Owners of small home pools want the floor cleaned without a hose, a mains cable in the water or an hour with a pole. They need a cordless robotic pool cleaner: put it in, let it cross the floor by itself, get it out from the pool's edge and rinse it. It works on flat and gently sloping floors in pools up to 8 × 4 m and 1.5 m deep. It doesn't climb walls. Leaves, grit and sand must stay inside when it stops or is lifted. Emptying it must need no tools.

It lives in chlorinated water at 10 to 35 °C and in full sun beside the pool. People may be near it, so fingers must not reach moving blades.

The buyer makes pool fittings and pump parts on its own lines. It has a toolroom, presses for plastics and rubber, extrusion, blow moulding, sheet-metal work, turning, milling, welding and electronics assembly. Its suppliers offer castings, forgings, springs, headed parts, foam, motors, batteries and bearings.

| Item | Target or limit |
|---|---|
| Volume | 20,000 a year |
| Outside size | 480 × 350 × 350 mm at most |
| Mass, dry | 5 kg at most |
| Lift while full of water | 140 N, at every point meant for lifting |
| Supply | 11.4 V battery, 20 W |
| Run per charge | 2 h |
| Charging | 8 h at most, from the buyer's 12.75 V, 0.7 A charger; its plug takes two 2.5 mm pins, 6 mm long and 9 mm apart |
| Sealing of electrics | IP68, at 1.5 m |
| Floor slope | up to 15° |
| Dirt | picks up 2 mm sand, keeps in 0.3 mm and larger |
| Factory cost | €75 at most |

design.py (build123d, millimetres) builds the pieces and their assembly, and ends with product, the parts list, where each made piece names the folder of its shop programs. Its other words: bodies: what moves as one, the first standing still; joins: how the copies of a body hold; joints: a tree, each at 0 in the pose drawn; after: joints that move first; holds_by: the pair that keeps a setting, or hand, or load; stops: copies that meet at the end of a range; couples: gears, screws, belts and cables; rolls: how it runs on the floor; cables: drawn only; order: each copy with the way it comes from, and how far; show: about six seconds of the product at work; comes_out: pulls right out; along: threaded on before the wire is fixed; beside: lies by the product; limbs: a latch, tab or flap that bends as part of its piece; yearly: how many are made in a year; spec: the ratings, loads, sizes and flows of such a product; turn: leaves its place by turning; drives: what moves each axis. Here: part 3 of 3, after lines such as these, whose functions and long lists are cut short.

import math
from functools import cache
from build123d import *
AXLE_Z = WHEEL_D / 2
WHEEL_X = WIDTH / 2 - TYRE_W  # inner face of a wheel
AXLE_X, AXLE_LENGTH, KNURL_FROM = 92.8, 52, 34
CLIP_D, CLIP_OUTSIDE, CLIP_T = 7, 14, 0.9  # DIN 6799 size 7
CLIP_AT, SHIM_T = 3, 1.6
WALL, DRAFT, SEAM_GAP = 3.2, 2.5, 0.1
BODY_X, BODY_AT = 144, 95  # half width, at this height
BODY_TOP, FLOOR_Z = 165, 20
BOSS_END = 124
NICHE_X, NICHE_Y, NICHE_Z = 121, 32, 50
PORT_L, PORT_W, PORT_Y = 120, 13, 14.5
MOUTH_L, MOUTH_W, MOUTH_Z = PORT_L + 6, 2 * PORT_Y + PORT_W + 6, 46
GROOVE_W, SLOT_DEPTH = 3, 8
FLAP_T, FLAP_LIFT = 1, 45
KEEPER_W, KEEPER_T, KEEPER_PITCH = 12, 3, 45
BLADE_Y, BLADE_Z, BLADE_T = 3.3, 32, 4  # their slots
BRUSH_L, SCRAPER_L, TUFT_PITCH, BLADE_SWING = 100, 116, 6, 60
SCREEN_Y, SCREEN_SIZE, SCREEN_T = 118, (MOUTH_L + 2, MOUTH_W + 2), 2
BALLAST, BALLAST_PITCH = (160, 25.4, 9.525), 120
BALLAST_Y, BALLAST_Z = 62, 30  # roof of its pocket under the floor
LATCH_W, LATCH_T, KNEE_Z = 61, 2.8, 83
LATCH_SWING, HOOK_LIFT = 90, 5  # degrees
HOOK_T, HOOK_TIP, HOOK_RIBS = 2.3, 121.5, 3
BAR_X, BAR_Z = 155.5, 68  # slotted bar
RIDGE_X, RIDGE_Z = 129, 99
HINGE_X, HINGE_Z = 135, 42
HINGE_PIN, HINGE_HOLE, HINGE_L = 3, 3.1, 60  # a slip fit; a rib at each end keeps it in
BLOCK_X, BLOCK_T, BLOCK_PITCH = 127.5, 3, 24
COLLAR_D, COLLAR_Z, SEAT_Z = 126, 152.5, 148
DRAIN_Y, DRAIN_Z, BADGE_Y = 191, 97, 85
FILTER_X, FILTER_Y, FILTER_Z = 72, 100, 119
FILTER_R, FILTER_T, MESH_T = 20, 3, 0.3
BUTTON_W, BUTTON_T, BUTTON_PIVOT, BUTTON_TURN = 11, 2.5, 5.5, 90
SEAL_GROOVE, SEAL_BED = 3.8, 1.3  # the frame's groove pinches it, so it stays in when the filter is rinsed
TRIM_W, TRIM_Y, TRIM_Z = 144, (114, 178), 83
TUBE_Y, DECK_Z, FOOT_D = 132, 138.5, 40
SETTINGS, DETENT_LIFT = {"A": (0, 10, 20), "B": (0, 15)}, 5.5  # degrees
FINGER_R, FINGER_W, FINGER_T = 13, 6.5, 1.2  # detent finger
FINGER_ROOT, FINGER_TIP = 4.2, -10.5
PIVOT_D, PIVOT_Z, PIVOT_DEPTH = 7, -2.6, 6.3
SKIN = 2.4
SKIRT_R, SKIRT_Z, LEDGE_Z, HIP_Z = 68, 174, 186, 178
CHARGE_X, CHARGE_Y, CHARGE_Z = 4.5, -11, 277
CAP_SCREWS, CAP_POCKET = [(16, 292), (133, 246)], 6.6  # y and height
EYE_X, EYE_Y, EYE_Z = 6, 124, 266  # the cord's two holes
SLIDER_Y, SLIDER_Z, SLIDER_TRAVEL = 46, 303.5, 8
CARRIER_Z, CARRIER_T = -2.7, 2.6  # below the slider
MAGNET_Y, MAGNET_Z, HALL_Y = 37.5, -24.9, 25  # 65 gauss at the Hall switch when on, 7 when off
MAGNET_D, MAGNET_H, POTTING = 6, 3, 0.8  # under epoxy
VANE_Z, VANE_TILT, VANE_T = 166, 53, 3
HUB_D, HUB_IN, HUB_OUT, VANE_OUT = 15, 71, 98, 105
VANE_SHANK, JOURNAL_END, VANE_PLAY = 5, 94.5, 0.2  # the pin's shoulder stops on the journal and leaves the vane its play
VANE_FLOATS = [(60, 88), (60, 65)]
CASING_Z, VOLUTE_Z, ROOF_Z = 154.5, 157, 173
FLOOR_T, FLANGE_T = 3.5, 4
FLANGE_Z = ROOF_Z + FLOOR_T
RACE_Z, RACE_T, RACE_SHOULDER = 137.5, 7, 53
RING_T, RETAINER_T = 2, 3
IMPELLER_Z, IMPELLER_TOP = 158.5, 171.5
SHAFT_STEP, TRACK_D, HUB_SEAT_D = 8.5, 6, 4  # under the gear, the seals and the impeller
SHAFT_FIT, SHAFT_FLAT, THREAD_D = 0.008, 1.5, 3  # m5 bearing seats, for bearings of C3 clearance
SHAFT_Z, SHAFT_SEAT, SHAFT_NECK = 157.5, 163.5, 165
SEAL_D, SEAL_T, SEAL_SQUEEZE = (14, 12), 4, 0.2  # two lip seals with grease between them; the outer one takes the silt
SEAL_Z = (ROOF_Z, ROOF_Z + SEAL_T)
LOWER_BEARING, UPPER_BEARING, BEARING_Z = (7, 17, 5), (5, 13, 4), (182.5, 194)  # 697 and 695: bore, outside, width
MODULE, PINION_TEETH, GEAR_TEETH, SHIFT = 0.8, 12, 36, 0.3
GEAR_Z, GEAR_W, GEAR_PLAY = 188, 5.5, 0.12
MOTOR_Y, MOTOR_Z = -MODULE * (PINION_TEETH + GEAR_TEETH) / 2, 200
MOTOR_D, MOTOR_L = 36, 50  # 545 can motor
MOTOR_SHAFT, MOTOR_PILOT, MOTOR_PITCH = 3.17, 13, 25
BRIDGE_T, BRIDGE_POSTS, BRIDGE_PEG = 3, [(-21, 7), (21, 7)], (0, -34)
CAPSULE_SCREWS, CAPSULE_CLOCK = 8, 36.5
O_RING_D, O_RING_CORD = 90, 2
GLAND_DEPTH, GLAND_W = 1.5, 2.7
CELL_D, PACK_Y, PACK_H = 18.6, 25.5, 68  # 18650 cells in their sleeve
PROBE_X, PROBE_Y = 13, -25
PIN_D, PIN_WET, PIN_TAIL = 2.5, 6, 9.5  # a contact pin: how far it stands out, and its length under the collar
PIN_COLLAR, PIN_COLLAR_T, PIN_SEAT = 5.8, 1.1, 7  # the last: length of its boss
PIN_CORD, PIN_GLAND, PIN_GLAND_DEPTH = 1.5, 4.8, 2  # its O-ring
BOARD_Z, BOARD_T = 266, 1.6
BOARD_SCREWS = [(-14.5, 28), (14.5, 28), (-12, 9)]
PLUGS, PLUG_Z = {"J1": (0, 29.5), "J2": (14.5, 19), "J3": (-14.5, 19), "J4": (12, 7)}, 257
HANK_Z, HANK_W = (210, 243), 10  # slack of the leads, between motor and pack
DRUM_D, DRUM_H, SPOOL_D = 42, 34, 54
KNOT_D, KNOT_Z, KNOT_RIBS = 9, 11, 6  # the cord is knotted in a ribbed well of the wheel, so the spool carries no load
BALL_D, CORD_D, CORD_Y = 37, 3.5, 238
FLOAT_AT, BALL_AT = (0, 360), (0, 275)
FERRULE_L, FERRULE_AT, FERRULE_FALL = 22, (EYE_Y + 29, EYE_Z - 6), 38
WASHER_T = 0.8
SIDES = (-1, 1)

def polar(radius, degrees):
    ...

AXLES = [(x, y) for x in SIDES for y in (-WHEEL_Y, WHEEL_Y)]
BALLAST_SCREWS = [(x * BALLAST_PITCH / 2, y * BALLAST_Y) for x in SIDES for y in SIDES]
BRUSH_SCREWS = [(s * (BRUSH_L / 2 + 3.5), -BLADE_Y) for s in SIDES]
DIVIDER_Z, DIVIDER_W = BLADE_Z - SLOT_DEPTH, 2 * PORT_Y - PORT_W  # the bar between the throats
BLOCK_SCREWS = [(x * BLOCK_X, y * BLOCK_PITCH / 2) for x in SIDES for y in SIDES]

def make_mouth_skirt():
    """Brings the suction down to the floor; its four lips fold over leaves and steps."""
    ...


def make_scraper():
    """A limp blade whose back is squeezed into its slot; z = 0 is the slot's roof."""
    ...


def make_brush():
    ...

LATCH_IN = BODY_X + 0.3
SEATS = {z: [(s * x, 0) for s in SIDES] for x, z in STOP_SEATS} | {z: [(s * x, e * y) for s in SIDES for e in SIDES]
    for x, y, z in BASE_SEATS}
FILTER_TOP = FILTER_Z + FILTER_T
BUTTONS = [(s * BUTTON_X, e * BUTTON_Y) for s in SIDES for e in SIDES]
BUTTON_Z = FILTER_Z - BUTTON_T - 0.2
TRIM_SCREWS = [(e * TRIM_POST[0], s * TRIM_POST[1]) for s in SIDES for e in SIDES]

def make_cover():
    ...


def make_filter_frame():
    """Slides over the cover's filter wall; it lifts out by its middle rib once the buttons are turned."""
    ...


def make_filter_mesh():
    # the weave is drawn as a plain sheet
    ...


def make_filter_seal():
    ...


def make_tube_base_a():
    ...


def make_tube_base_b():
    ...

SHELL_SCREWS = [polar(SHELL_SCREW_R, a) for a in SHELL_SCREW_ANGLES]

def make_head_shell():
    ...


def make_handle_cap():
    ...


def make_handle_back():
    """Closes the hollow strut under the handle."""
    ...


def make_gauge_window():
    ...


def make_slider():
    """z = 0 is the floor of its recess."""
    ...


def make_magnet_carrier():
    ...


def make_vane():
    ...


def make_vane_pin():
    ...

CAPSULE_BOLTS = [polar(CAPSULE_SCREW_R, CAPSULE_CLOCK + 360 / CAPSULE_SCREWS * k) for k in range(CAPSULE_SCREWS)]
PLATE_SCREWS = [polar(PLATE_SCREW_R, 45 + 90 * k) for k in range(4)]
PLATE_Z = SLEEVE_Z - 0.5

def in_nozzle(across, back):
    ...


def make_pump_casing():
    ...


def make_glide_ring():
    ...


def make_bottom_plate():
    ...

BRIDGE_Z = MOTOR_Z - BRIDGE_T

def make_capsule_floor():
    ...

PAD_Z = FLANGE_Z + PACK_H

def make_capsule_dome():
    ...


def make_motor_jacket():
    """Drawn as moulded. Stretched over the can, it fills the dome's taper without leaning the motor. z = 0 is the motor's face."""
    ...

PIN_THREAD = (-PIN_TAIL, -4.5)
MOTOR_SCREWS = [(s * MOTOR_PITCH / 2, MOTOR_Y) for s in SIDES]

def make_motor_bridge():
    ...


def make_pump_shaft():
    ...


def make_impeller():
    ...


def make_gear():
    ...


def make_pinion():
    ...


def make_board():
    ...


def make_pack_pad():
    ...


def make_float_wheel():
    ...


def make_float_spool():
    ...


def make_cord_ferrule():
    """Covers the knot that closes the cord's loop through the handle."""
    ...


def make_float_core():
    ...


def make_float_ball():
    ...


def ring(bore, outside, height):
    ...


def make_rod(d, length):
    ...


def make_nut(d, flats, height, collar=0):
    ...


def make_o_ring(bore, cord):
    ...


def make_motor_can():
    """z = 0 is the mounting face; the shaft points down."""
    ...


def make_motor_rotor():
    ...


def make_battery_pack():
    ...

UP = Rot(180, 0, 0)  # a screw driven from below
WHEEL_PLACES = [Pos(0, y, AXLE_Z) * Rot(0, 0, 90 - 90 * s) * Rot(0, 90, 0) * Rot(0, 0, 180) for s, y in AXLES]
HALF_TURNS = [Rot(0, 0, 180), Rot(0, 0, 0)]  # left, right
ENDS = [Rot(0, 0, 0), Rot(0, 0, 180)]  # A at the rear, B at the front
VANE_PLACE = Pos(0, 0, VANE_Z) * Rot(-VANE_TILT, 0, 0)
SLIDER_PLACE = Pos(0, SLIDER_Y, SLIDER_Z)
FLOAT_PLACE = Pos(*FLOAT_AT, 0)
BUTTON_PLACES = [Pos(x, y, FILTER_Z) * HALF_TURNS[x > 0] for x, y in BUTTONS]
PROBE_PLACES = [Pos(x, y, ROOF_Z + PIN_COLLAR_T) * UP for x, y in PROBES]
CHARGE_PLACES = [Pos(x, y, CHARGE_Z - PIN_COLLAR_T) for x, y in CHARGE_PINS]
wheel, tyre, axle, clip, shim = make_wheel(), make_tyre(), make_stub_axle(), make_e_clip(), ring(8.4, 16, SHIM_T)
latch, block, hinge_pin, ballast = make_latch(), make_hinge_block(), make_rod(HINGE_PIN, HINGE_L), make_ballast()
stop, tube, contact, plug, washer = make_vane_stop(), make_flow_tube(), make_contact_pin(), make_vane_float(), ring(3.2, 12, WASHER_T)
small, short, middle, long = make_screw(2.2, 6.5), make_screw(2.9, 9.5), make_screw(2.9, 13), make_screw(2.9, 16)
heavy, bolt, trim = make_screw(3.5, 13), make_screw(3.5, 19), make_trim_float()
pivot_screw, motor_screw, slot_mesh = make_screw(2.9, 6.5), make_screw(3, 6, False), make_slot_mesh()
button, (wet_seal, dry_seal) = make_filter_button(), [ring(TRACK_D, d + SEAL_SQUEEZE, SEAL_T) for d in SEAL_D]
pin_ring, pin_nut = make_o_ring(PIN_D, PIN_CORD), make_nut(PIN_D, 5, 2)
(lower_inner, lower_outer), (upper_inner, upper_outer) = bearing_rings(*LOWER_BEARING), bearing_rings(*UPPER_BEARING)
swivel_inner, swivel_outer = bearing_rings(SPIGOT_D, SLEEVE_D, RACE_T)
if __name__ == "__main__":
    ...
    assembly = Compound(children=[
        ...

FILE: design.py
        *[Pos(0, s * BALLAST_Y, BALLAST_Z - BALLAST[2]) * ballast for s in SIDES],  # Ballast bar
        *[Pos(x, y, BALLAST_Z - BALLAST[2]) * UP * bolt for x, y in BALLAST_SCREWS],  # Ballast screw
        make_mouth_skirt(),  # Mouth skirt-1
        Pos(0, -BLADE_Y, BLADE_Z) * make_brush(),  # Brush-1
        *[Pos(x, y, DIVIDER_Z - WASHER_T) * washer for x, y in BRUSH_SCREWS],  # Brush washer
        *[Pos(x, y, DIVIDER_Z - WASHER_T) * UP * short for x, y in BRUSH_SCREWS],  # Brush screw
        Pos(0, BLADE_Y, BLADE_Z) * make_scraper(),  # Scraper-1
        *[at * Pos(0, 0, WHEEL_X) * wheel for at in WHEEL_PLACES],  # Wheel
        *[at * Pos(0, 0, WHEEL_X) * tyre for at in WHEEL_PLACES],  # Tyre
        *[at * Pos(0, 0, AXLE_X) * axle for at in WHEEL_PLACES],  # Stub axle
        *[at * Pos(0, 0, AXLE_X + CLIP_AT) * shim for at in WHEEL_PLACES],  # Axle washer
        *[at * Pos(0, 0, AXLE_X + CLIP_AT - CLIP_T) * Rot(0, 0, 180) * clip for at in WHEEL_PLACES],  # Axle clip
        *[at * latch for at in HALF_TURNS],  # Latch
        *[at * block for at in HALF_TURNS],  # Hinge block
        *[at * Pos(HINGE_X, HINGE_L / 2, HINGE_Z) * Rot(90, 0, 0) * hinge_pin for at in HALF_TURNS],  # Hinge pin
        *[Pos(x, y, NICHE_Z - BLOCK_T) * UP * heavy for x, y in BLOCK_SCREWS],  # Hinge screw
        make_cover(),  # Cover-1
        *[Pos(0, s * (DRAIN_Y + 2.5), DRAIN_Z - 2.5 - MESH_T) * slot_mesh for s in SIDES],  # Slot mesh
        *[at * stop for at in HALF_TURNS],  # Vane stop
        ENDS[0] * make_tube_base_a(),  # Tube base A-1
        ENDS[1] * make_tube_base_b(),  # Tube base B-1
        *[Pos(x, y, z - WALL) * UP * short for z, spots in SEATS.items() for x, y in spots],  # Cover screw
        *[at * Pos(0, TUBE_Y, DECK_Z) * tube for at in ENDS],  # Flow tube
        *[at * Pos(0, TUBE_Y, DECK_Z + PIVOT_Z - WASHER_T) * washer for at in ENDS],  # Pivot washer
        *[at * Pos(0, TUBE_Y, DECK_Z + PIVOT_Z - WASHER_T) * UP * pivot_screw for at in ENDS],  # Pivot screw
        Pos(0, 0, FILTER_Z) * make_filter_frame(),  # Filter frame-1
        Pos(0, 0, FILTER_Z) * make_filter_mesh(),  # Filter mesh-1
        Pos(0, 0, FILTER_TOP - SEAL_BED) * make_filter_seal(),  # Filter seal-1
        *[at * button for at in BUTTON_PLACES],  # Filter button
        *[Pos(x, y, BUTTON_Z - WASHER_T) * washer for x, y in BUTTONS],  # Filter washer
        *[Pos(x, y, BUTTON_Z - WASHER_T) * UP * middle for x, y in BUTTONS],  # Filter screw
        *[at * trim for at in ENDS],  # Trim float
        *[Pos(x, y, TRIM_Z - WASHER_T) * washer for x, y in TRIM_SCREWS],  # Trim washer
        *[Pos(x, y, TRIM_Z - WASHER_T) * UP * short for x, y in TRIM_SCREWS],  # Trim screw
        Pos(0, 0, RACE_Z) * swivel_outer,  # Swivel outer ring-1
        Pos(0, 0, RACE_Z) * swivel_inner,  # Swivel inner ring-1
        make_glide_ring(),  # Glide ring-1
        make_bottom_plate(),  # Bottom plate-1
        *[Pos(x, y, PLATE_Z - RETAINER_T) * UP * heavy for x, y in PLATE_SCREWS],  # Plate screw
        make_pump_casing(),  # Pump casing-1
        make_capsule_floor(),  # Capsule floor-1
        Pos(0, 0, SEAL_Z[0]) * wet_seal,  # Silt seal-1
        Pos(0, 0, SEAL_Z[1]) * dry_seal,  # Shaft seal-1
        Pos(0, 0, BEARING_Z[0]) * lower_outer,  # Lower outer ring-1
        Pos(0, 0, BEARING_Z[0]) * lower_inner,  # Lower inner ring-1
        Pos(0, 0, BEARING_Z[1]) * upper_outer,  # Bearing outer ring-1
        Pos(0, 0, BEARING_Z[1]) * upper_inner,  # Bearing inner ring-1
        make_pump_shaft(),  # Pump shaft-1
        Pos(0, 0, GEAR_Z) * make_gear(),  # Gear-1
        Pos(0, 0, IMPELLER_TOP) * ring(4.3, 9, WASHER_T),  # Shoulder washer-1
        make_impeller(),  # Impeller-1
        Pos(0, 0, SHAFT_SEAT) * UP * ring(3.2, 7, 0.5),  # Impeller washer-1
        Pos(0, 0, SHAFT_SEAT - 0.5) * UP * make_nut(THREAD_D, 5.5, 2.4, 1.6),  # Impeller nut-1
        make_motor_bridge(),  # Motor bridge-1
        *[Pos(x, y, MOTOR_Z) * short for x, y in BRIDGE_POSTS],  # Bridge screw
        Pos(0, MOTOR_Y, MOTOR_Z) * make_motor_can(),  # Motor-1
        Pos(0, MOTOR_Y, MOTOR_Z) * make_motor_rotor(),  # Motor rotor-1
        Pos(0, MOTOR_Y, MOTOR_Z) * make_motor_jacket(),  # Motor jacket-1
        Pos(0, MOTOR_Y, GEAR_Z - 0.5) * Rot(0, 0, 180 / PINION_TEETH) * make_pinion(),  # Pinion-1
        *[Pos(x, y, BRIDGE_Z) * UP * motor_screw for x, y in MOTOR_SCREWS],  # Motor screw
        Pos(0, PACK_Y, FLANGE_Z) * make_battery_pack(),  # Battery pack-1
        Pos(0, PACK_Y, PAD_Z) * make_pack_pad(),  # Pack pad-1
        *[at * contact for at in PROBE_PLACES],  # Water probe
        *[at * contact for at in CHARGE_PLACES],  # Charge pin
        *[at * Pos(0, 0, -PIN_GLAND_DEPTH / 2) * pin_ring for at in PROBE_PLACES + CHARGE_PLACES],  # Pin O-ring
        *[at * Pos(0, 0, PIN_COLLAR_T - PIN_SEAT) * UP * pin_nut for at in PROBE_PLACES + CHARGE_PLACES],  # Pin nut
        Pos(0, 0, BOARD_Z) * make_board(),  # Control board-1
        *[Pos(x, y, BOARD_Z) * UP * small for x, y in BOARD_SCREWS],  # Board screw
        Pos(0, 0, FLANGE_Z - GLAND_DEPTH + O_RING_CORD / 2 - 0.25) * make_o_ring(O_RING_D, O_RING_CORD),  # Capsule O-ring-1
        make_capsule_dome(),  # Capsule dome-1
        *[Pos(x, y, FLANGE_Z + FLANGE_T) * long for x, y in CAPSULE_BOLTS],  # Capsule screw
        make_head_shell(),  # Head shell-1
        *[Pos(x, y, SKIRT_Z - 2.5) * UP * short for x, y in SHELL_SCREWS],  # Shell screw
        make_handle_back(),  # Handle back-1
        make_gauge_window(),  # Gauge window-1
        make_handle_cap(),  # Handle cap-1
        Pos(0, *CAP_SCREWS[0]) * Pos(0, 0, SKIN) * short,  # Cap screw-1
        Pos(0, *CAP_SCREWS[1]) * Pos(0, 0, -SKIN) * UP * short,  # Cap screw-2
        SLIDER_PLACE * make_slider(),  # Slider-1
        SLIDER_PLACE * Pos(0, 0, CARRIER_Z + 0.1) * ring(5.3, 10, 0.5),  # Wave washer-1
        SLIDER_PLACE * make_magnet_carrier(),  # Magnet carrier-1
        SLIDER_PLACE * Pos(0, 0, CARRIER_Z - CARRIER_T) * UP * small,  # Slider screw-1
        Pos(0, MAGNET_Y, SLIDER_Z + MAGNET_Z) * make_rod(MAGNET_D, MAGNET_H),  # Magnet-1
        VANE_PLACE * make_vane(),  # Vane-1
        *[VANE_PLACE * Pos(-x, VANE_T / 2, z) * Rot(-90, 0, 0) * plug for x, z in VANE_FLOATS],  # Vane float
        Pos(-VANE_OUT - VANE_PLAY, 0, VANE_Z) * Rot(0, -90, 0) * make_vane_pin(),  # Vane pin-1
        FLOAT_PLACE * make_float_wheel(),  # Float wheel-1
        FLOAT_PLACE * Pos(0, 0, KNOT_Z) * make_float_core(),  # Float core-1
        FLOAT_PLACE * Pos(0, 0, DRUM_H) * make_float_spool(),  # Float spool-1
        Pos(*BALL_AT, BALL_D / 2) * Rot(90, 0, 0) * make_float_ball(),  # Float ball-1
        Pos(0, *FERRULE_AT) * Rot(-90 - FERRULE_FALL, 0, 0) * make_cord_ferrule(),  # Cord ferrule-1
    ])


def made(folder, material, finish, **more):
    return {"folder": folder, "material": material, "finish": finish, **more}


def copies(name, count):
    return [f"{name}-{k}" for k in range(1, count + 1)]


def put(*names, way=(0, 0, 1), travel=40):
    return {"put": list(names), "from": list(way), "travel": travel}


WHITE, BLUE, GREY, BLACK, STEEL = "#e9e7f0 plastic", "#2a66c4 plastic", "#565b5e plastic", "#232527 plastic", "stainless steel"
DOWN, RISING = (0, 0, -1), (0, 0, 1)
WHEELS = ["front left", "rear left", "front right", "rear right"]
# these trail freely on the cord; they are listed with the head, which tows them
FLOAT = ["Float wheel-1", "Float core-1", "Float spool-1", "Float ball-1", "Cord ferrule-1"]
HANDS = ["left", "right"]
FLAPS, FLAP_ROOT = ["front flap", "rear flap"], KEEPER_W / 2 + 1
DRAIN_FLAPS = [["front drain inner", "front drain outer"], ["rear drain outer", "rear drain inner"]]
FILTER_BUTTONS = [f"button {k}" for k in range(1, len(BUTTONS) + 1)]
PIN_END = PIN_COLLAR_T + PIN_TAIL  # from a contact pin's wet face to the end of its tail


def lead(d, colour, points, plug, pin):
    """An insulated wire in the head, through (place, direction) pairs and up into one pin of a plug under the board."""
    x, y = PLUGS[plug][0] + pin[0], PLUGS[plug][1] + pin[1]
    points = [*points, ((x, y, PLUG_Z), RISING), ((x, y, BOARD_Z), RISING)]
    return {"d": d, "finish": f"{colour} plastic", "through": [["head", list(at), list(way)] for at, way in points]}


def hank(x, y, side):
    """A hanging loop, long enough to plug the lead in once the board is in the dome, which lies beside the pump."""
    (low, high), r = HANK_Z, HANK_W / 2
    return [((x, y, high), DOWN), ((x, y, low), DOWN), ((x + side * r, y, low - r), (side, 0, 0)), ((x + side * HANK_W, y, low), RISING),
            ((x + side * HANK_W, y, high), RISING)]


def pack_lead(x, y, colour):
    start = PACK_Y - 8
    return lead(1.4, colour, [((x, start, PAD_Z), RISING), ((x, (start + y) / 2, PAD_Z + (start - y) / 2), (0, -1, 0)), *hank(x, y, -1),
                              ((x - 5, 19, 251.5), (1, 2, 0))], "J1", (x, 0))


def motor_lead(s, colour):
    x, y, top = 7 + s * 1.2, 3.5 + s * 1.2, MOTOR_Z + MOTOR_L + 5
    return lead(1.4, colour, [((s * 12, MOTOR_Y + 4, top), (x - s * 12, 14, 0)),
                              ((x - 1.5 + s * 2.5, y - 8, top - 2), (0.3 - s * 0.4, 1, -0.4)), *hank(x, y, 1),
                              ((x + HANK_W - 1, 11, 250.5), (-0.2, 1, 0.2))], "J2", (0, s * 1.25))


def charge_lead(s, colour):
    return lead(1.2, colour, [((s * CHARGE_X, CHARGE_Y, CHARGE_Z - PIN_END), DOWN),
                              ((s * 2 - 6, CHARGE_Y + 9, PLUG_Z + 1.5), (-0.5, 1, -0.2)),
                              ((s * 1.2 - 14, 13 + s, PLUG_Z - 4), (-0.3, 1, -0.2))], "J3", (0, s))


def probe_lead(s):
    rise = [((s * PROBE_X, PROBE_Y, ROOF_Z + PIN_END), RISING), ((s * 18, -13, 189), (s * 0.4, 1, 0.7)),
            ((s * 20.5, -5, MOTOR_Z), (0, 0.3, 1)), ((s * 21.5, -2, 240), RISING), ((s * 21.5, 5, 249), (0, 1, 0))]
    across = [((-7, 12.5, 246), (1, 0, -0.3)), ((0, 12.5, 244), (1, 0, 0)), ((6, 11.5, 247), (1, -0.4, 1))]
    return lead(1, "blue", [*rise, *hank(s * 21.5, 12.5, -s), *(across if s < 0 else [])], "J4", (0, -2 * s))


def cord(*points):
    return {"d": CORD_D, "finish": "black rubber", "through": [["head", list(at), list(way)] for at, way in points]}


def in_ferrule(along, way=1):
    y, z = polar(1, -FERRULE_FALL)
    return [0, FERRULE_AT[0] + along * y, FERRULE_AT[1] + along * z], [0, way * y, way * z]


product = {
    "name": "Cordless robotic pool cleaner",
    "yearly": 20000,
    "pieces": {
        "Tray": made("tray", "ABS", BLACK),
        "Check flap": made("check_flap", "silicone", "#cfd3d6 plastic"),
        "Flap keeper": made("flap_keeper", "ABS", BLACK),
        "Ballast bar": made("ballast", "stainless steel 316", STEEL),
        "Drain frame": made("drain_frame", "ABS", BLACK),
        "Mouth skirt": made("mouth_skirt", "silicone", GREY),
        "Scraper": made("scraper", "silicone", GREY),
        "Wheel": made("wheel", "ASA", WHITE),
        "Tyre": made("tyre", "TPE", BLUE),
        "Stub axle": made("stub_axle", "stainless steel 316", STEEL),
        "Latch": made("latch", "acetal (POM)", GREY),
        "Hinge block": made("hinge_block", "acetal (POM)", BLACK),
        "Cover": made("cover", "ASA", WHITE),
        "Vane stop": made("vane_stop", "acetal (POM)", GREY),
        "Tube base A": made("tube_base_a", "ASA", BLUE),
        "Tube base B": made("tube_base_b", "ASA", BLUE),
        "Flow tube": made("flow_tube", "ASA", BLUE),
        "Filter frame": made("filter_frame", "ABS", GREY),
        "Filter button": made("filter_button", "ABS", BLUE),
        "Filter seal": made("filter_seal", "foam", "black foam"),
        "Trim float": made("trim_float", "foam", "white foam"),
        "Glide ring": made("glide_ring", "acetal (POM)", BLACK),
        "Bottom plate": made("bottom_plate", "acetal (POM)", BLACK),
        "Pump casing": made("pump_casing", "ABS", BLACK),
        "Capsule floor": made("capsule_floor", "PC-ABS", BLACK),
        "Capsule dome": made("capsule_dome", "PC", "clear"),
        "Pump shaft": made("pump_shaft", "stainless steel 316", STEEL),
        "Gear": made("gear", "acetal (POM)", "white plastic"),
        "Pinion": made("pinion", "brass C360", "brass"),
        "Impeller": made("impeller", "PP-GF30", GREY),
        "Motor bridge": made("motor_bridge", "PBT-GF30", BLACK),
        "Motor jacket": made("motor_jacket", "silicone", "#9aa0a4 plastic"),  # alumina-filled grade of 1.5 W/mK
        "Pack pad": made("pack_pad", "foam", "dark grey foam"),
        **{name: made("contact_pin", "stainless steel 316", STEEL,
                      threads=[{"male": True, "d": PIN_D, "pitch": 0.45, "from": [0, 0, PIN_THREAD[0]], "to": [0, 0, PIN_THREAD[1]]}])
           for name in ("Water probe", "Charge pin")},
        "Control board": made("board", "FR4", "green"),
        "Head shell": made("head_shell", "ASA", WHITE),
        "Handle back": made("handle_back", "ASA", WHITE),
        "Gauge window": made("gauge_window", "PC", "#3a3d40 plastic"),  # smoked, so that the LEDs shine through
        "Handle cap": made("handle_cap", "ASA", BLUE),
        "Slider": made("slider", "ASA", "#e23a28 plastic"),
        "Magnet carrier": made("magnet_carrier", "ABS", BLACK),
        "Vane": made("vane", "PP", GREY),
        "Vane float": made("vane_float", "PP", GREY),
        "Vane pin": made("vane_pin", "stainless steel 316", STEEL),
        "Float wheel": made("float_wheel", "PP", WHITE),
        "Float core": made("float_core", "foam", "white foam"),
        "Float spool": made("float_spool", "PP", BLUE),
        "Float ball": made("float_ball", "foam", "#565b5e foam"),
        "Cord ferrule": made("cord_ferrule", "PP", BLACK),
        "Brush": {"bought": "strip brush 100 x 32, soft tufts of 0.12 nylon in a PP back", "material": "PA6", "finish": BLACK, "grams": 5},
        "Filter mesh": {"bought": "woven filter mesh, 250 micron, stainless steel 316, cut 136 x 192", "material": "stainless steel 316",
                        "finish": STEEL, "grams": 18},
        "Drain mesh": {"bought": "woven filter mesh, 250 micron, stainless steel 316, cut 128 x 50", "material": "stainless steel 316",
                       "finish": STEEL, "grams": 4.5},
        "Slot mesh": {"bought": "woven filter mesh, 250 micron, stainless steel 316, cut 18 x 8", "material": "stainless steel 316",
                      "finish": STEEL, "grams": 0.1},
        "Motor": {"bought": "brushed DC motor RS-545, 12 V 20 W, 6000 rpm, 22 mN m", "finish": "zinc steel", "material": "steel",
                  "grams": 110,
                  "threads": [{"male": False, "d": 3, "pitch": 0.5, "from": [s * MOTOR_PITCH / 2, 0, 0], "to": [s * MOTOR_PITCH / 2, 0, 5]}
                              for s in SIDES]},
        "Motor rotor": {"bought": "brushed DC motor RS-545, 12 V 20 W, 6000 rpm, 22 mN m", "finish": "steel", "material": "steel",
                        "grams": 55},
        "Battery pack": {"bought": "lithium-ion battery pack 3S1P 18650, 11.4 V 3.5 Ah, with protection board and thermistor",
                         "finish": "#2f7fd0 plastic", "grams": 160},
        **{name: {"bought": f"spring-loaded lip seal {TRACK_D} x {d} x {SEAL_T}, NBR, stainless spring", "material": "rubber NBR",
                  "finish": "black rubber", "grams": 0.8} for name, d in zip(("Silt seal", "Shaft seal"), SEAL_D)},
        **{f"Swivel {name} ring": {"bought": "plastic ball bearing 6810, 50 x 65 x 7, PP rings and cage, glass balls", "material": "PP",
                                   "finish": "white plastic", "grams": grams} for name, grams in (("inner", 3), ("outer", 8))},
        "Lower outer ring": {"bought": "BEARING 697"},
        "Lower inner ring": {"bought": "BEARING 697"},
        "Bearing outer ring": {"bought": "BEARING 695"},
        "Bearing inner ring": {"bought": "BEARING 695"},
        "Capsule O-ring": {"bought": "ORING 90x2", "material": "rubber EPDM"},
        "Pin O-ring": {"bought": "ORING 2.5x1.5", "material": "rubber EPDM"},
        "Magnet": {"bought": "MAGNET 6x3"},
        **{name: {"bought": "penny washer 3.2 x 12 x 0.8, stainless A4", "material": "stainless steel 316", "finish": STEEL, "grams": 0.7}
           for name in ("Pivot washer", "Brush washer", "Trim washer", "Filter washer")},
        # drawn flat; it presses with 9 N in its gap of 0.8, so the switch slides at 5 N
        "Wave washer": {"bought": "wave spring washer 5.3 x 10 x 0.15, stainless 301, free 1.5, 9 N at 0.8",
                        "material": "stainless spring steel 301", "finish": STEEL, "grams": 0.07},
        "Axle washer": {"bought": "NYLON M8"},
        # the motor screws have a locking patch on their threads
        **{name: {"bought": size, "material": "stainless steel 316", "finish": STEEL} for name, size in {
            "Axle clip": "DIN6799 7", "Hinge pin": "ISO2338 3x60", "Impeller nut": "ISO10511 M3", "Motor screw": "ISO7045 M3x6",
            "Shoulder washer": "ISO7089 M4", "Impeller washer": "ISO7089 M3", "Pin nut": "ISO4032 M2.5", "Drain screw": "TAPPING 2.9x16",
            "Keeper screw": "TAPPING 2.9x13", "Brush screw": "TAPPING 2.9x9.5", "Trim screw": "TAPPING 2.9x9.5",
            "Cover screw": "TAPPING 2.9x9.5", "Filter screw": "TAPPING 2.9x13", "Bridge screw": "TAPPING 2.9x9.5",
            "Shell screw": "TAPPING 2.9x9.5", "Cap screw": "TAPPING 2.9x9.5", "Pivot screw": "TAPPING 2.9x6.5",
            "Capsule screw": "TAPPING 2.9x16", "Hinge screw": "TAPPING 3.5x13", "Plate screw": "TAPPING 3.5x13",
            "Ballast screw": "TAPPING 3.5x19", "Board screw": "TAPPING 2.2x6.5", "Slider screw": "TAPPING 2.2x6.5"}.items()},
    },
    "bodies": {
        "tray": ["Tray-1"],
        **{f"{name} wheel": [f"{piece}-{k}" for piece in ("Wheel", "Tyre", "Stub axle", "Axle washer", "Axle clip")]
           for k, name in enumerate(WHEELS, 1)},
        **{f"{name} latch": [f"Latch-{k}"] for k, name in enumerate(HANDS, 1)},
        "cover": ["Cover-1", "Tube base A-1", "Tube base B-1", "Swivel outer ring-1", "Glide ring-1", *copies("Slot mesh", 2),
                  *copies("Vane stop", 2), *copies("Cover screw", 12), *copies("Filter washer", 4), *copies("Filter screw", 4),
                  *copies("Trim float", 2), *copies("Trim washer", 4), *copies("Trim screw", 4)],
        "filter": ["Filter frame-1", "Filter mesh-1", "Filter seal-1"],
        **{name: [f"Filter button-{k}"] for k, name in enumerate(FILTER_BUTTONS, 1)},
        **{f"tube {name}": [f"Flow tube-{k}", f"Pivot washer-{k}", f"Pivot screw-{k}"] for k, name in enumerate(SETTINGS, 1)},
        "head": ["Pump casing-1", "Bottom plate-1", "Swivel inner ring-1", "Capsule floor-1", "Motor bridge-1", "Motor-1", "Motor jacket-1",
                 "Lower outer ring-1", "Bearing outer ring-1", "Silt seal-1", "Shaft seal-1", "Battery pack-1", "Pack pad-1",
                 "Control board-1", "Capsule O-ring-1", "Capsule dome-1", "Head shell-1", "Handle back-1", "Gauge window-1",
                 "Handle cap-1", "Vane pin-1", *FLOAT, *copies("Plate screw", 4), *copies("Bridge screw", 2), *copies("Motor screw", 2),
                 *copies("Water probe", 2), *copies("Charge pin", 2), *copies("Pin O-ring", 4), *copies("Pin nut", 4),
                 *copies("Board screw", 3), *copies("Capsule screw", CAPSULE_SCREWS), *copies("Shell screw", 4), *copies("Cap screw", 2)],
        "impeller": ["Pump shaft-1", "Gear-1", "Impeller-1", "Shoulder washer-1", "Impeller washer-1", "Impeller nut-1",
                     "Lower inner ring-1", "Bearing inner ring-1"],
        "rotor": ["Motor rotor-1", "Pinion-1"],
        "vane": ["Vane-1", *copies("Vane float", 2)],
        "slider": ["Slider-1", "Wave washer-1", "Magnet carrier-1", "Slider screw-1", "Magnet-1"],
    },
    "joins": [
        # the gear's seat on the shaft and the vane pin are knurled; the vane's floats are welded ultrasonically
        ["Brush-1", "Tray-1", "press"], ["Scraper-1", "Tray-1", "press"], ["Mouth skirt-1", "Tray-1", "press"],
        *[[f"{a}-{k}", f"{b}-{k}", how] for k in range(1, 5)
          for a, b, how in (("Tyre", "Wheel", "press"), ("Wheel", "Stub axle", "overmould"), ("Axle clip", "Stub axle", "snap"))],
        *[[name, "Vane-1", "weld"] for name in copies("Vane float", 2)],
        *[[name, "Cover-1", "glue"] for name in copies("Slot mesh", 2)],
        ["Silt seal-1", "Capsule floor-1", "press"], ["Shaft seal-1", "Capsule floor-1", "press"],
        ["Filter frame-1", "Filter mesh-1", "overmould"], ["Swivel outer ring-1", "Cover-1", "press"], ["Glide ring-1", "Cover-1", "press"],
        ["Lower inner ring-1", "Pump shaft-1", "press"], ["Bearing inner ring-1", "Pump shaft-1", "press"],
        ["Lower outer ring-1", "Capsule floor-1", "press"], ["Motor jacket-1", "Motor-1", "press"],
        ["Gear-1", "Pump shaft-1", "press"], ["Pinion-1", "Motor rotor-1", "press"], ["Pack pad-1", "Battery pack-1", "glue"],
        ["Gauge window-1", "Head shell-1", "glue"], ["Handle back-1", "Head shell-1", "glue"], ["Magnet-1", "Magnet carrier-1", "glue"],
        ["Vane pin-1", "Pump casing-1", "press"], ["Float spool-1", "Float wheel-1", "snap"], ["Filter seal-1", "Filter frame-1", "press"],
    ],
    "joints": [
        *[{"name": f"{name} wheel", "type": "hinge", "on": "tray", "moves": f"{name} wheel", "at": [s * BOSS_END, y, AXLE_Z],
           "axis": [1, 0, 0]} for name, (s, y) in zip(WHEELS, AXLES)],
        *[{"name": f"{name} latch", "type": "hinge", "on": "tray", "moves": f"{name} latch", "at": [s * HINGE_X, 0, HINGE_Z],
           "axis": [0, s, 0], "range": [0, LATCH_SWING],
           "after": {f"{name} hook": HOOK_LIFT}, "holds_by": [f"Latch-{k}", "Cover-1"]}
          for k, (name, s) in enumerate(zip(HANDS, SIDES), 1)],
        {"name": "cover", "type": "slide", "on": "tray", "moves": "cover", "at": [0, 0, BODY_AT], "axis": [0, 0, 1], "range": [0, 60],
         "comes_out": True, "holds_by": "hand", "after": {f"{name} latch": 40 for name in HANDS}},
        *[{"name": name, "type": "hinge", "on": "cover", "moves": name, "at": [x, y, FILTER_Z], "axis": [0, 0, 1],
           "holds_by": [f"Filter button-{k}", "Filter frame-1"]} for k, (name, (x, y)) in enumerate(zip(FILTER_BUTTONS, BUTTONS), 1)],
        {"name": "filter", "type": "slide", "on": "cover", "moves": "filter", "at": [0, 0, FILTER_Z], "axis": [0, 0, -1], "range": [0, 25],
         "comes_out": True, "holds_by": ["Filter frame-1", "Filter button-1"], "after": dict.fromkeys(FILTER_BUTTONS, BUTTON_TURN)},
        *[{"name": f"tube {name}", "type": "hinge", "on": "cover", "moves": f"tube {name}", "at": [0, s * TUBE_Y, DECK_Z],
           "axis": [0, 0, 1], "range": [0, SETTINGS[name][-1]],
           "after": {f"detent {name}": DETENT_LIFT}, "holds_by": [f"detent {name}", f"Tube base {name}-1"]}
          for name, s in zip(SETTINGS, (1, -1))],
        # the jet turns the head to the left until the vane's claw meets the next stop; drag lays the vane back, its floats raise it
        {"name": "swivel", "type": "hinge", "on": "cover", "moves": "head", "at": [0, 0, SEAT_Z], "axis": [0, 0, 1],
         "after": {"vane": VANE_TILT}, "holds_by": "load"},
        {"name": "vane", "type": "hinge", "on": "head", "moves": "vane", "at": [-HUB_IN, 0, VANE_Z], "axis": [1, 0, 0],
         "range": [0, VANE_TILT], "holds_by": "load"},
        {"name": "impeller", "type": "hinge", "on": "head", "moves": "impeller", "at": [0, 0, GEAR_Z], "axis": [0, 0, 1]},
        {"name": "rotor", "type": "hinge", "on": "head", "moves": "rotor", "at": [0, MOTOR_Y, MOTOR_Z], "axis": [0, 0, 1]},
        {"name": "switch", "type": "slide", "on": "head", "moves": "slider", "at": [0, SLIDER_Y, SLIDER_Z], "axis": [0, -1, 0],
         "range": [0, SLIDER_TRAVEL], "holds_by": ["Wave washer-1", "Handle cap-1"]},
    ],
    "stops": [
        *[{"joint": f"{name} latch", "at": LATCH_SWING, "between": [f"Latch-{k}", f"Hinge block-{k}"]} for k, name in enumerate(HANDS, 1)],
        *[{"joint": "vane", "at": at, "between": ["Vane-1", "Pump casing-1"]} for at in (0, VANE_TILT)],
        *[{"joint": "switch", "at": at, "between": ["Slider-1", "Handle cap-1"]} for at in (0, SLIDER_TRAVEL)],
        *[{"joint": f"tube {name}", "at": at, "between": [f"Flow tube-{k}", f"Tube base {name}-1"]} for k, name in enumerate(SETTINGS, 1)
          for at in (0, SETTINGS[name][-1])],
    ],

    "limbs": [
        *[{"name": f"{name} hook", "of": f"Latch-{k}", "box": [[HOOK_TIP - 1, -LATCH_W, KNEE_Z], [BAR_X, LATCH_W, RIDGE_Z + 8]],
           "at": [s * (LATCH_IN + LATCH_T / 2), 0, KNEE_Z], "axis": [0, s, 0], "range": [0, HOOK_LIFT]}
          for k, (name, s) in enumerate(zip(HANDS, SIDES), 1)],
        *[{"name": f"detent {name}", "of": f"Flow tube-{k}",
           "box": [[-FINGER_W / 2 - 1, FINGER_R - 4, FINGER_TIP - 1], [FINGER_W / 2 + 1, FINGER_R + 3, FINGER_ROOT]],
           "at": [0, s * (TUBE_Y + FINGER_R - 2), DECK_Z + FINGER_ROOT], "axis": [-s, 0, 0], "range": [0, DETENT_LIFT]}
          for k, (name, s) in enumerate(zip(SETTINGS, (1, -1)), 1)],
        *[{"name": name, "of": "Check flap-1",
           "box": [[-MOUTH_L, min(s * FLAP_ROOT, s * MOUTH_W), -1], [MOUTH_L, max(s * FLAP_ROOT, s * MOUTH_W), FLAP_T + 1]],
           "at": [0, s * FLAP_ROOT, MOUTH_Z + FLAP_T], "axis": [s, 0, 0], "range": [0, FLAP_LIFT]} for name, s in zip(FLAPS, SIDES)],
        *[{"name": name, "of": f"Check flap-{k}",
           "box": [[-MOUTH_L, min(s * FLAP_ROOT, s * MOUTH_W), -1], [MOUTH_L, max(s * FLAP_ROOT, s * MOUTH_W), FLAP_T + 1]],
           "at": [0, e * SCREEN_Y - s * FLAP_ROOT, FLOOR_Z - FLAP_T], "axis": [s, 0, 0], "range": [0, FLAP_LIFT]}
          for k, (names, e) in enumerate(zip(DRAIN_FLAPS, SIDES), 2) for name, s in zip(names, SIDES)],
        {"name": "scraper blade", "of": "Scraper-1", "box": [[-MOUTH_L, -BLADE_T, -BLADE_Z - 1], [MOUTH_L, BLADE_T, -SLOT_DEPTH - 2]],
         "at": [0, BLADE_Y, DIVIDER_Z - 2], "axis": [1, 0, 0], "range": [0, BLADE_SWING]},
    ],
    "couples": [{"follows": "rotor", "drive": "impeller", "ratio": -GEAR_TEETH / PINION_TEETH, "between": ["Pinion-1", "Gear-1"]}],
    # 22 mN m at 6000 rpm through 3:1 gears at 90%
    # U1 is to start the motor softly, hold the robot's whole draw to 19 W and cut the motor off at 3 A; its firmware is left out
    "drives": [{"joint": "impeller", "by": ["Motor-1", "Motor rotor-1"], "rated": 0.059, "peak": 0.1, "speed": 12000, "brake": False}],
    "rolls": {"along": [0, -1, 0], "wheels": [[f"{name} wheel", f"Tyre-{k}"] for k, name in enumerate(WHEELS, 1)]},
    # Rail VBAT: battery pack, 11.4 V, 1.7 A running and 3 A at cut-off, by the pack lead to J1 and fuse F1. Rail +5V: regulator U2, 30 mA.
    # Motor: MOSFET Q1, shunt R3 and flywheel diode D1, by the motor leads from J2. No brake or encoder.
    # Charge pins: 12.75 V 0.7 A from the charger, by their leads to J3, charge switch Q2 and blocking diode D2 (0.15 V at the end).
    # U1 opens Q2 through Q3 when the pack reaches 12.6 V, and while its thermistor reads under 0 or over 45 C.
    # Water probes: by their leads to J4 and an input of U1.
    # On/off: the slider's magnet over Hall switch U3, which cuts the motor's gate through U1. Gauge: LEDs D3 to D6 under the window.
    "cables": [
        # each lead ends in a crimped, keyed JST plug, and in a ring tag under a contact pin's nut; neither is drawn
        pack_lead(2.5, 8.5, "red"), pack_lead(0, 6.5, "yellow"), pack_lead(-2.5, 4.5, "black"),
        motor_lead(-1, "black"), motor_lead(1, "red"), charge_lead(-1, "black"), charge_lead(1, "red"), probe_lead(-1), probe_lead(1),
        # the floating cord loops through the handle's cap and runs through ball and spool to the wheel;
        # it is 2 m long and knotted at both ends
        cord(in_ferrule(10, -1), in_ferrule(2, -1), ([EYE_X, EYE_Y, EYE_Z], DOWN), ([0, EYE_Y, EYE_Z - 7.7], [-1, 0, 0]),
             ([-EYE_X, EYE_Y, EYE_Z], RISING),
             in_ferrule(2), in_ferrule(FERRULE_L), ([0, CORD_Y - 10, 205], [0, 0.3, -1]), ([0, CORD_Y, 45], DOWN),
             *[([0, BALL_AT[1] + s * BALL_D / 2, BALL_D / 2], [0, 1, 0]) for s in SIDES], ([0, FLOAT_AT[1] - 18, DRUM_H + 22], [0, 1, 0]),
             ([0, FLOAT_AT[1], DRUM_H], DOWN), ([0, FLOAT_AT[1], KNOT_Z - 5], DOWN)),
    ],
    "order": [
        put("Tray-1"), put("Check flap-1"), put("Flap keeper-1"), put(*copies("Keeper screw", 3)),
        put(*copies("Drain mesh", 2), travel=130), put(*copies("Drain frame", 2), travel=130),
        put("Check flap-2", "Check flap-3", way=DOWN), put("Flap keeper-2", "Flap keeper-3", way=DOWN),
        put(*copies("Drain screw", 6), way=DOWN), put(*copies("Ballast bar", 2), way=DOWN), put(*copies("Ballast screw", 4), way=DOWN),
        put("Brush-1", "Scraper-1", way=DOWN), put(*copies("Brush washer", 2), way=DOWN), put(*copies("Brush screw", 2), way=DOWN),
        put("Mouth skirt-1", way=DOWN),
        *[step for k, (s, _) in enumerate(AXLES, 1) for step in (
            {"group": f"wheel {k}", "steps": [put(f"Stub axle-{k}"), put(f"Wheel-{k}", way=(s, 0, 0)), put(f"Tyre-{k}", way=(s, 0, 0))]},
            put(f"@wheel {k}", way=(s, 0, 0), travel=60), put(f"Axle washer-{k}", way=(-s, 0, 0), travel=10),
            put(f"Axle clip-{k}", travel=15))],
        # both bearings are pressed on by their inner rings; the seals go on last, over a sleeve that covers thread and flat
        {"group": "rotor", "steps": [put("Pump shaft-1"), put("Gear-1"), put("Lower outer ring-1", "Lower inner ring-1", way=DOWN),
                                     put("Bearing outer ring-1", "Bearing inner ring-1")]},
        *[{"group": f"pin {k}", "steps": [put(pin), put(f"Pin O-ring-{k}", way=way, travel=12)]}
          for k, (pin, way) in enumerate(zip(copies("Water probe", 2) + copies("Charge pin", 2), (RISING, RISING, DOWN, DOWN)), 1)],
        {"group": "motor", "steps": [put("Motor-1", "Motor rotor-1"), put("Pinion-1", way=DOWN, travel=10)]},
        {"group": "bridge", "steps": [put("Motor bridge-1"), put("@motor"), put(*copies("Motor screw", 2), way=DOWN),
                                      put("Motor jacket-1", travel=60)]},
        {"group": "pump", "steps": [put("Capsule floor-1"), put("@pin 1", way=DOWN), put("@pin 2", way=DOWN), put("Pin nut-1", "Pin nut-2"),
                                    put("@rotor", travel=50), put("Shaft seal-1", way=DOWN), put("Silt seal-1", way=DOWN),
                                    put("Shoulder washer-1", way=DOWN), put("Impeller-1", way=DOWN), put("Impeller washer-1", way=DOWN),
                                    put("Impeller nut-1", way=DOWN), put("@bridge"),
                                    put(*copies("Bridge screw", 2)), put("Battery pack-1"), put("Pack pad-1"),
                                    put("Capsule O-ring-1", travel=90)]},
        {"group": "dome", "steps": [put("Capsule dome-1"), put("@pin 3"), put("@pin 4"), put("Pin nut-3", "Pin nut-4", way=DOWN, travel=100),
                                    put("Control board-1", way=DOWN, travel=100), put(*copies("Board screw", 3), way=DOWN)]},
        {"group": "carrier", "steps": [put("Magnet carrier-1"), put("Magnet-1", way=DOWN)]},
        {"group": "cap", "steps": [put("Handle cap-1"), put("Slider-1"), put("Wave washer-1", way=DOWN), put("@carrier", way=DOWN),
                                   put("Slider screw-1", way=DOWN)]},
        {"group": "shell", "steps": [put("Head shell-1"), put("Gauge window-1"), put("@cap"), put("Cap screw-1"),
                                     put("Cap screw-2", way=DOWN), put("Handle back-1", way=DOWN, travel=70)]},
        {"group": "vane", "steps": [put("Vane-1"), put(*copies("Vane float", 2), way=(0, *polar(1, -VANE_TILT)))]},
        {"group": "head", "steps": [put("Pump casing-1"), put("@pump"), put("@dome", travel=100),
                                    put(*copies("Capsule screw", CAPSULE_SCREWS)), put("@shell", travel=120),
                                    put(*copies("Shell screw", 4), way=DOWN),
                                    put("@vane", way=(-1, 0, 0)), put("Vane pin-1", way=(-1, 0, 0))]},
        *[{"group": f"tube {name}", "steps": [put(f"Tube base {name}-1"), put(f"Flow tube-{k}"), put(f"Pivot washer-{k}", way=DOWN),
                                              put(f"Pivot screw-{k}", way=DOWN)]} for k, name in enumerate(SETTINGS, 1)],
        {"group": "filter", "steps": [put("Filter mesh-1"), put("Filter frame-1", way=DOWN), put("Filter seal-1")]},
        {"group": "cover", "steps": [put("Cover-1"), put(*copies("Slot mesh", 2), way=DOWN),
                                     put("Swivel outer ring-1", "Swivel inner ring-1"), put("Glide ring-1"),
                                     put(*copies("Vane stop", 2)), put("@tube A"), put("@tube B"),
                                     put(*copies("Cover screw", 12), way=DOWN),
                                     # the head is lowered, then turned up to its stop
                                     {**put("@head", travel=60), "turn": {"at": [0, 0, SEAT_Z], "axis": [0, 0, 1], "angle": -20}},
                                     put("Bottom plate-1", way=DOWN), put(*copies("Plate screw", 4), way=DOWN), put("@filter", way=DOWN),
                                     put(*copies("Filter button", 4), way=DOWN), put(*copies("Filter washer", 4), way=DOWN),
                                     put(*copies("Filter screw", 4), way=DOWN),
                                     put(*copies("Trim float", 2), way=DOWN, travel=70), put(*copies("Trim washer", 4), way=DOWN),
                                     put(*copies("Trim screw", 4), way=DOWN)]},
        put("@cover", travel=70),
        *[step for k, s in enumerate(SIDES, 1) for step in (
            {"group": f"latch {k}", "steps": [put(f"Hinge block-{k}"), put(f"Latch-{k}", way=(s, 0, 0)),
                                              put(f"Hinge pin-{k}", way=(0, 1, 0), travel=60)]}, put(f"@latch {k}", way=(s, 0, 0)))],
        put(*copies("Hinge screw", 4), way=DOWN),
        {"group": "float", "steps": [put("Float wheel-1"), put("Float core-1"), put("Float spool-1")]}, put("@float"),
        put("Float ball-1", "Cord ferrule-1"),
    ],
    "beside": ["Float wheel-1", "Float ball-1"],
    "show": [
        {"move": {"switch": SLIDER_TRAVEL, **dict.fromkeys(FLAPS, FLAP_LIFT)}, "light": True, "seconds": 0.4},
        {"move": {"roll": 260, "impeller": -1440}, "seconds": 1.6, "steady": True},
        {"move": {"vane": VANE_TILT, "impeller": -1980}, "seconds": 0.6},
        {"move": {"swivel": 180, "impeller": -3240}, "seconds": 1.4},
        {"move": {"vane": 0, "impeller": -3780}, "seconds": 0.6},
        {"move": {"roll": 0, "impeller": -5220}, "seconds": 1.6, "steady": True},
    ],
    "spec": {
        "size": [2 * BAR_X, None, 310],
        "grams": 4300,
        "volts": 11.4, "watts": 20, "run_hours": 2, "ip": 68,
        "flows": [{"of": "water", "in": [20, PORT_Y, FLOOR_Z + 3], "out": [*in_nozzle(0, 7), VANE_Z],
                   "open": dict.fromkeys(FLAPS, FLAP_LIFT)}],
        # the robot by its handle or by its cord, before it has drained
        "loads": [{"on": "Head shell-1", "newtons": 140, "way": [0, 0, 1], "at": [0, 66, 290]},
                  {"on": "Handle cap-1", "newtons": 140, "way": [0, 0, 1], "at": [0, EYE_Y, EYE_Z - 3]}],
    },
}
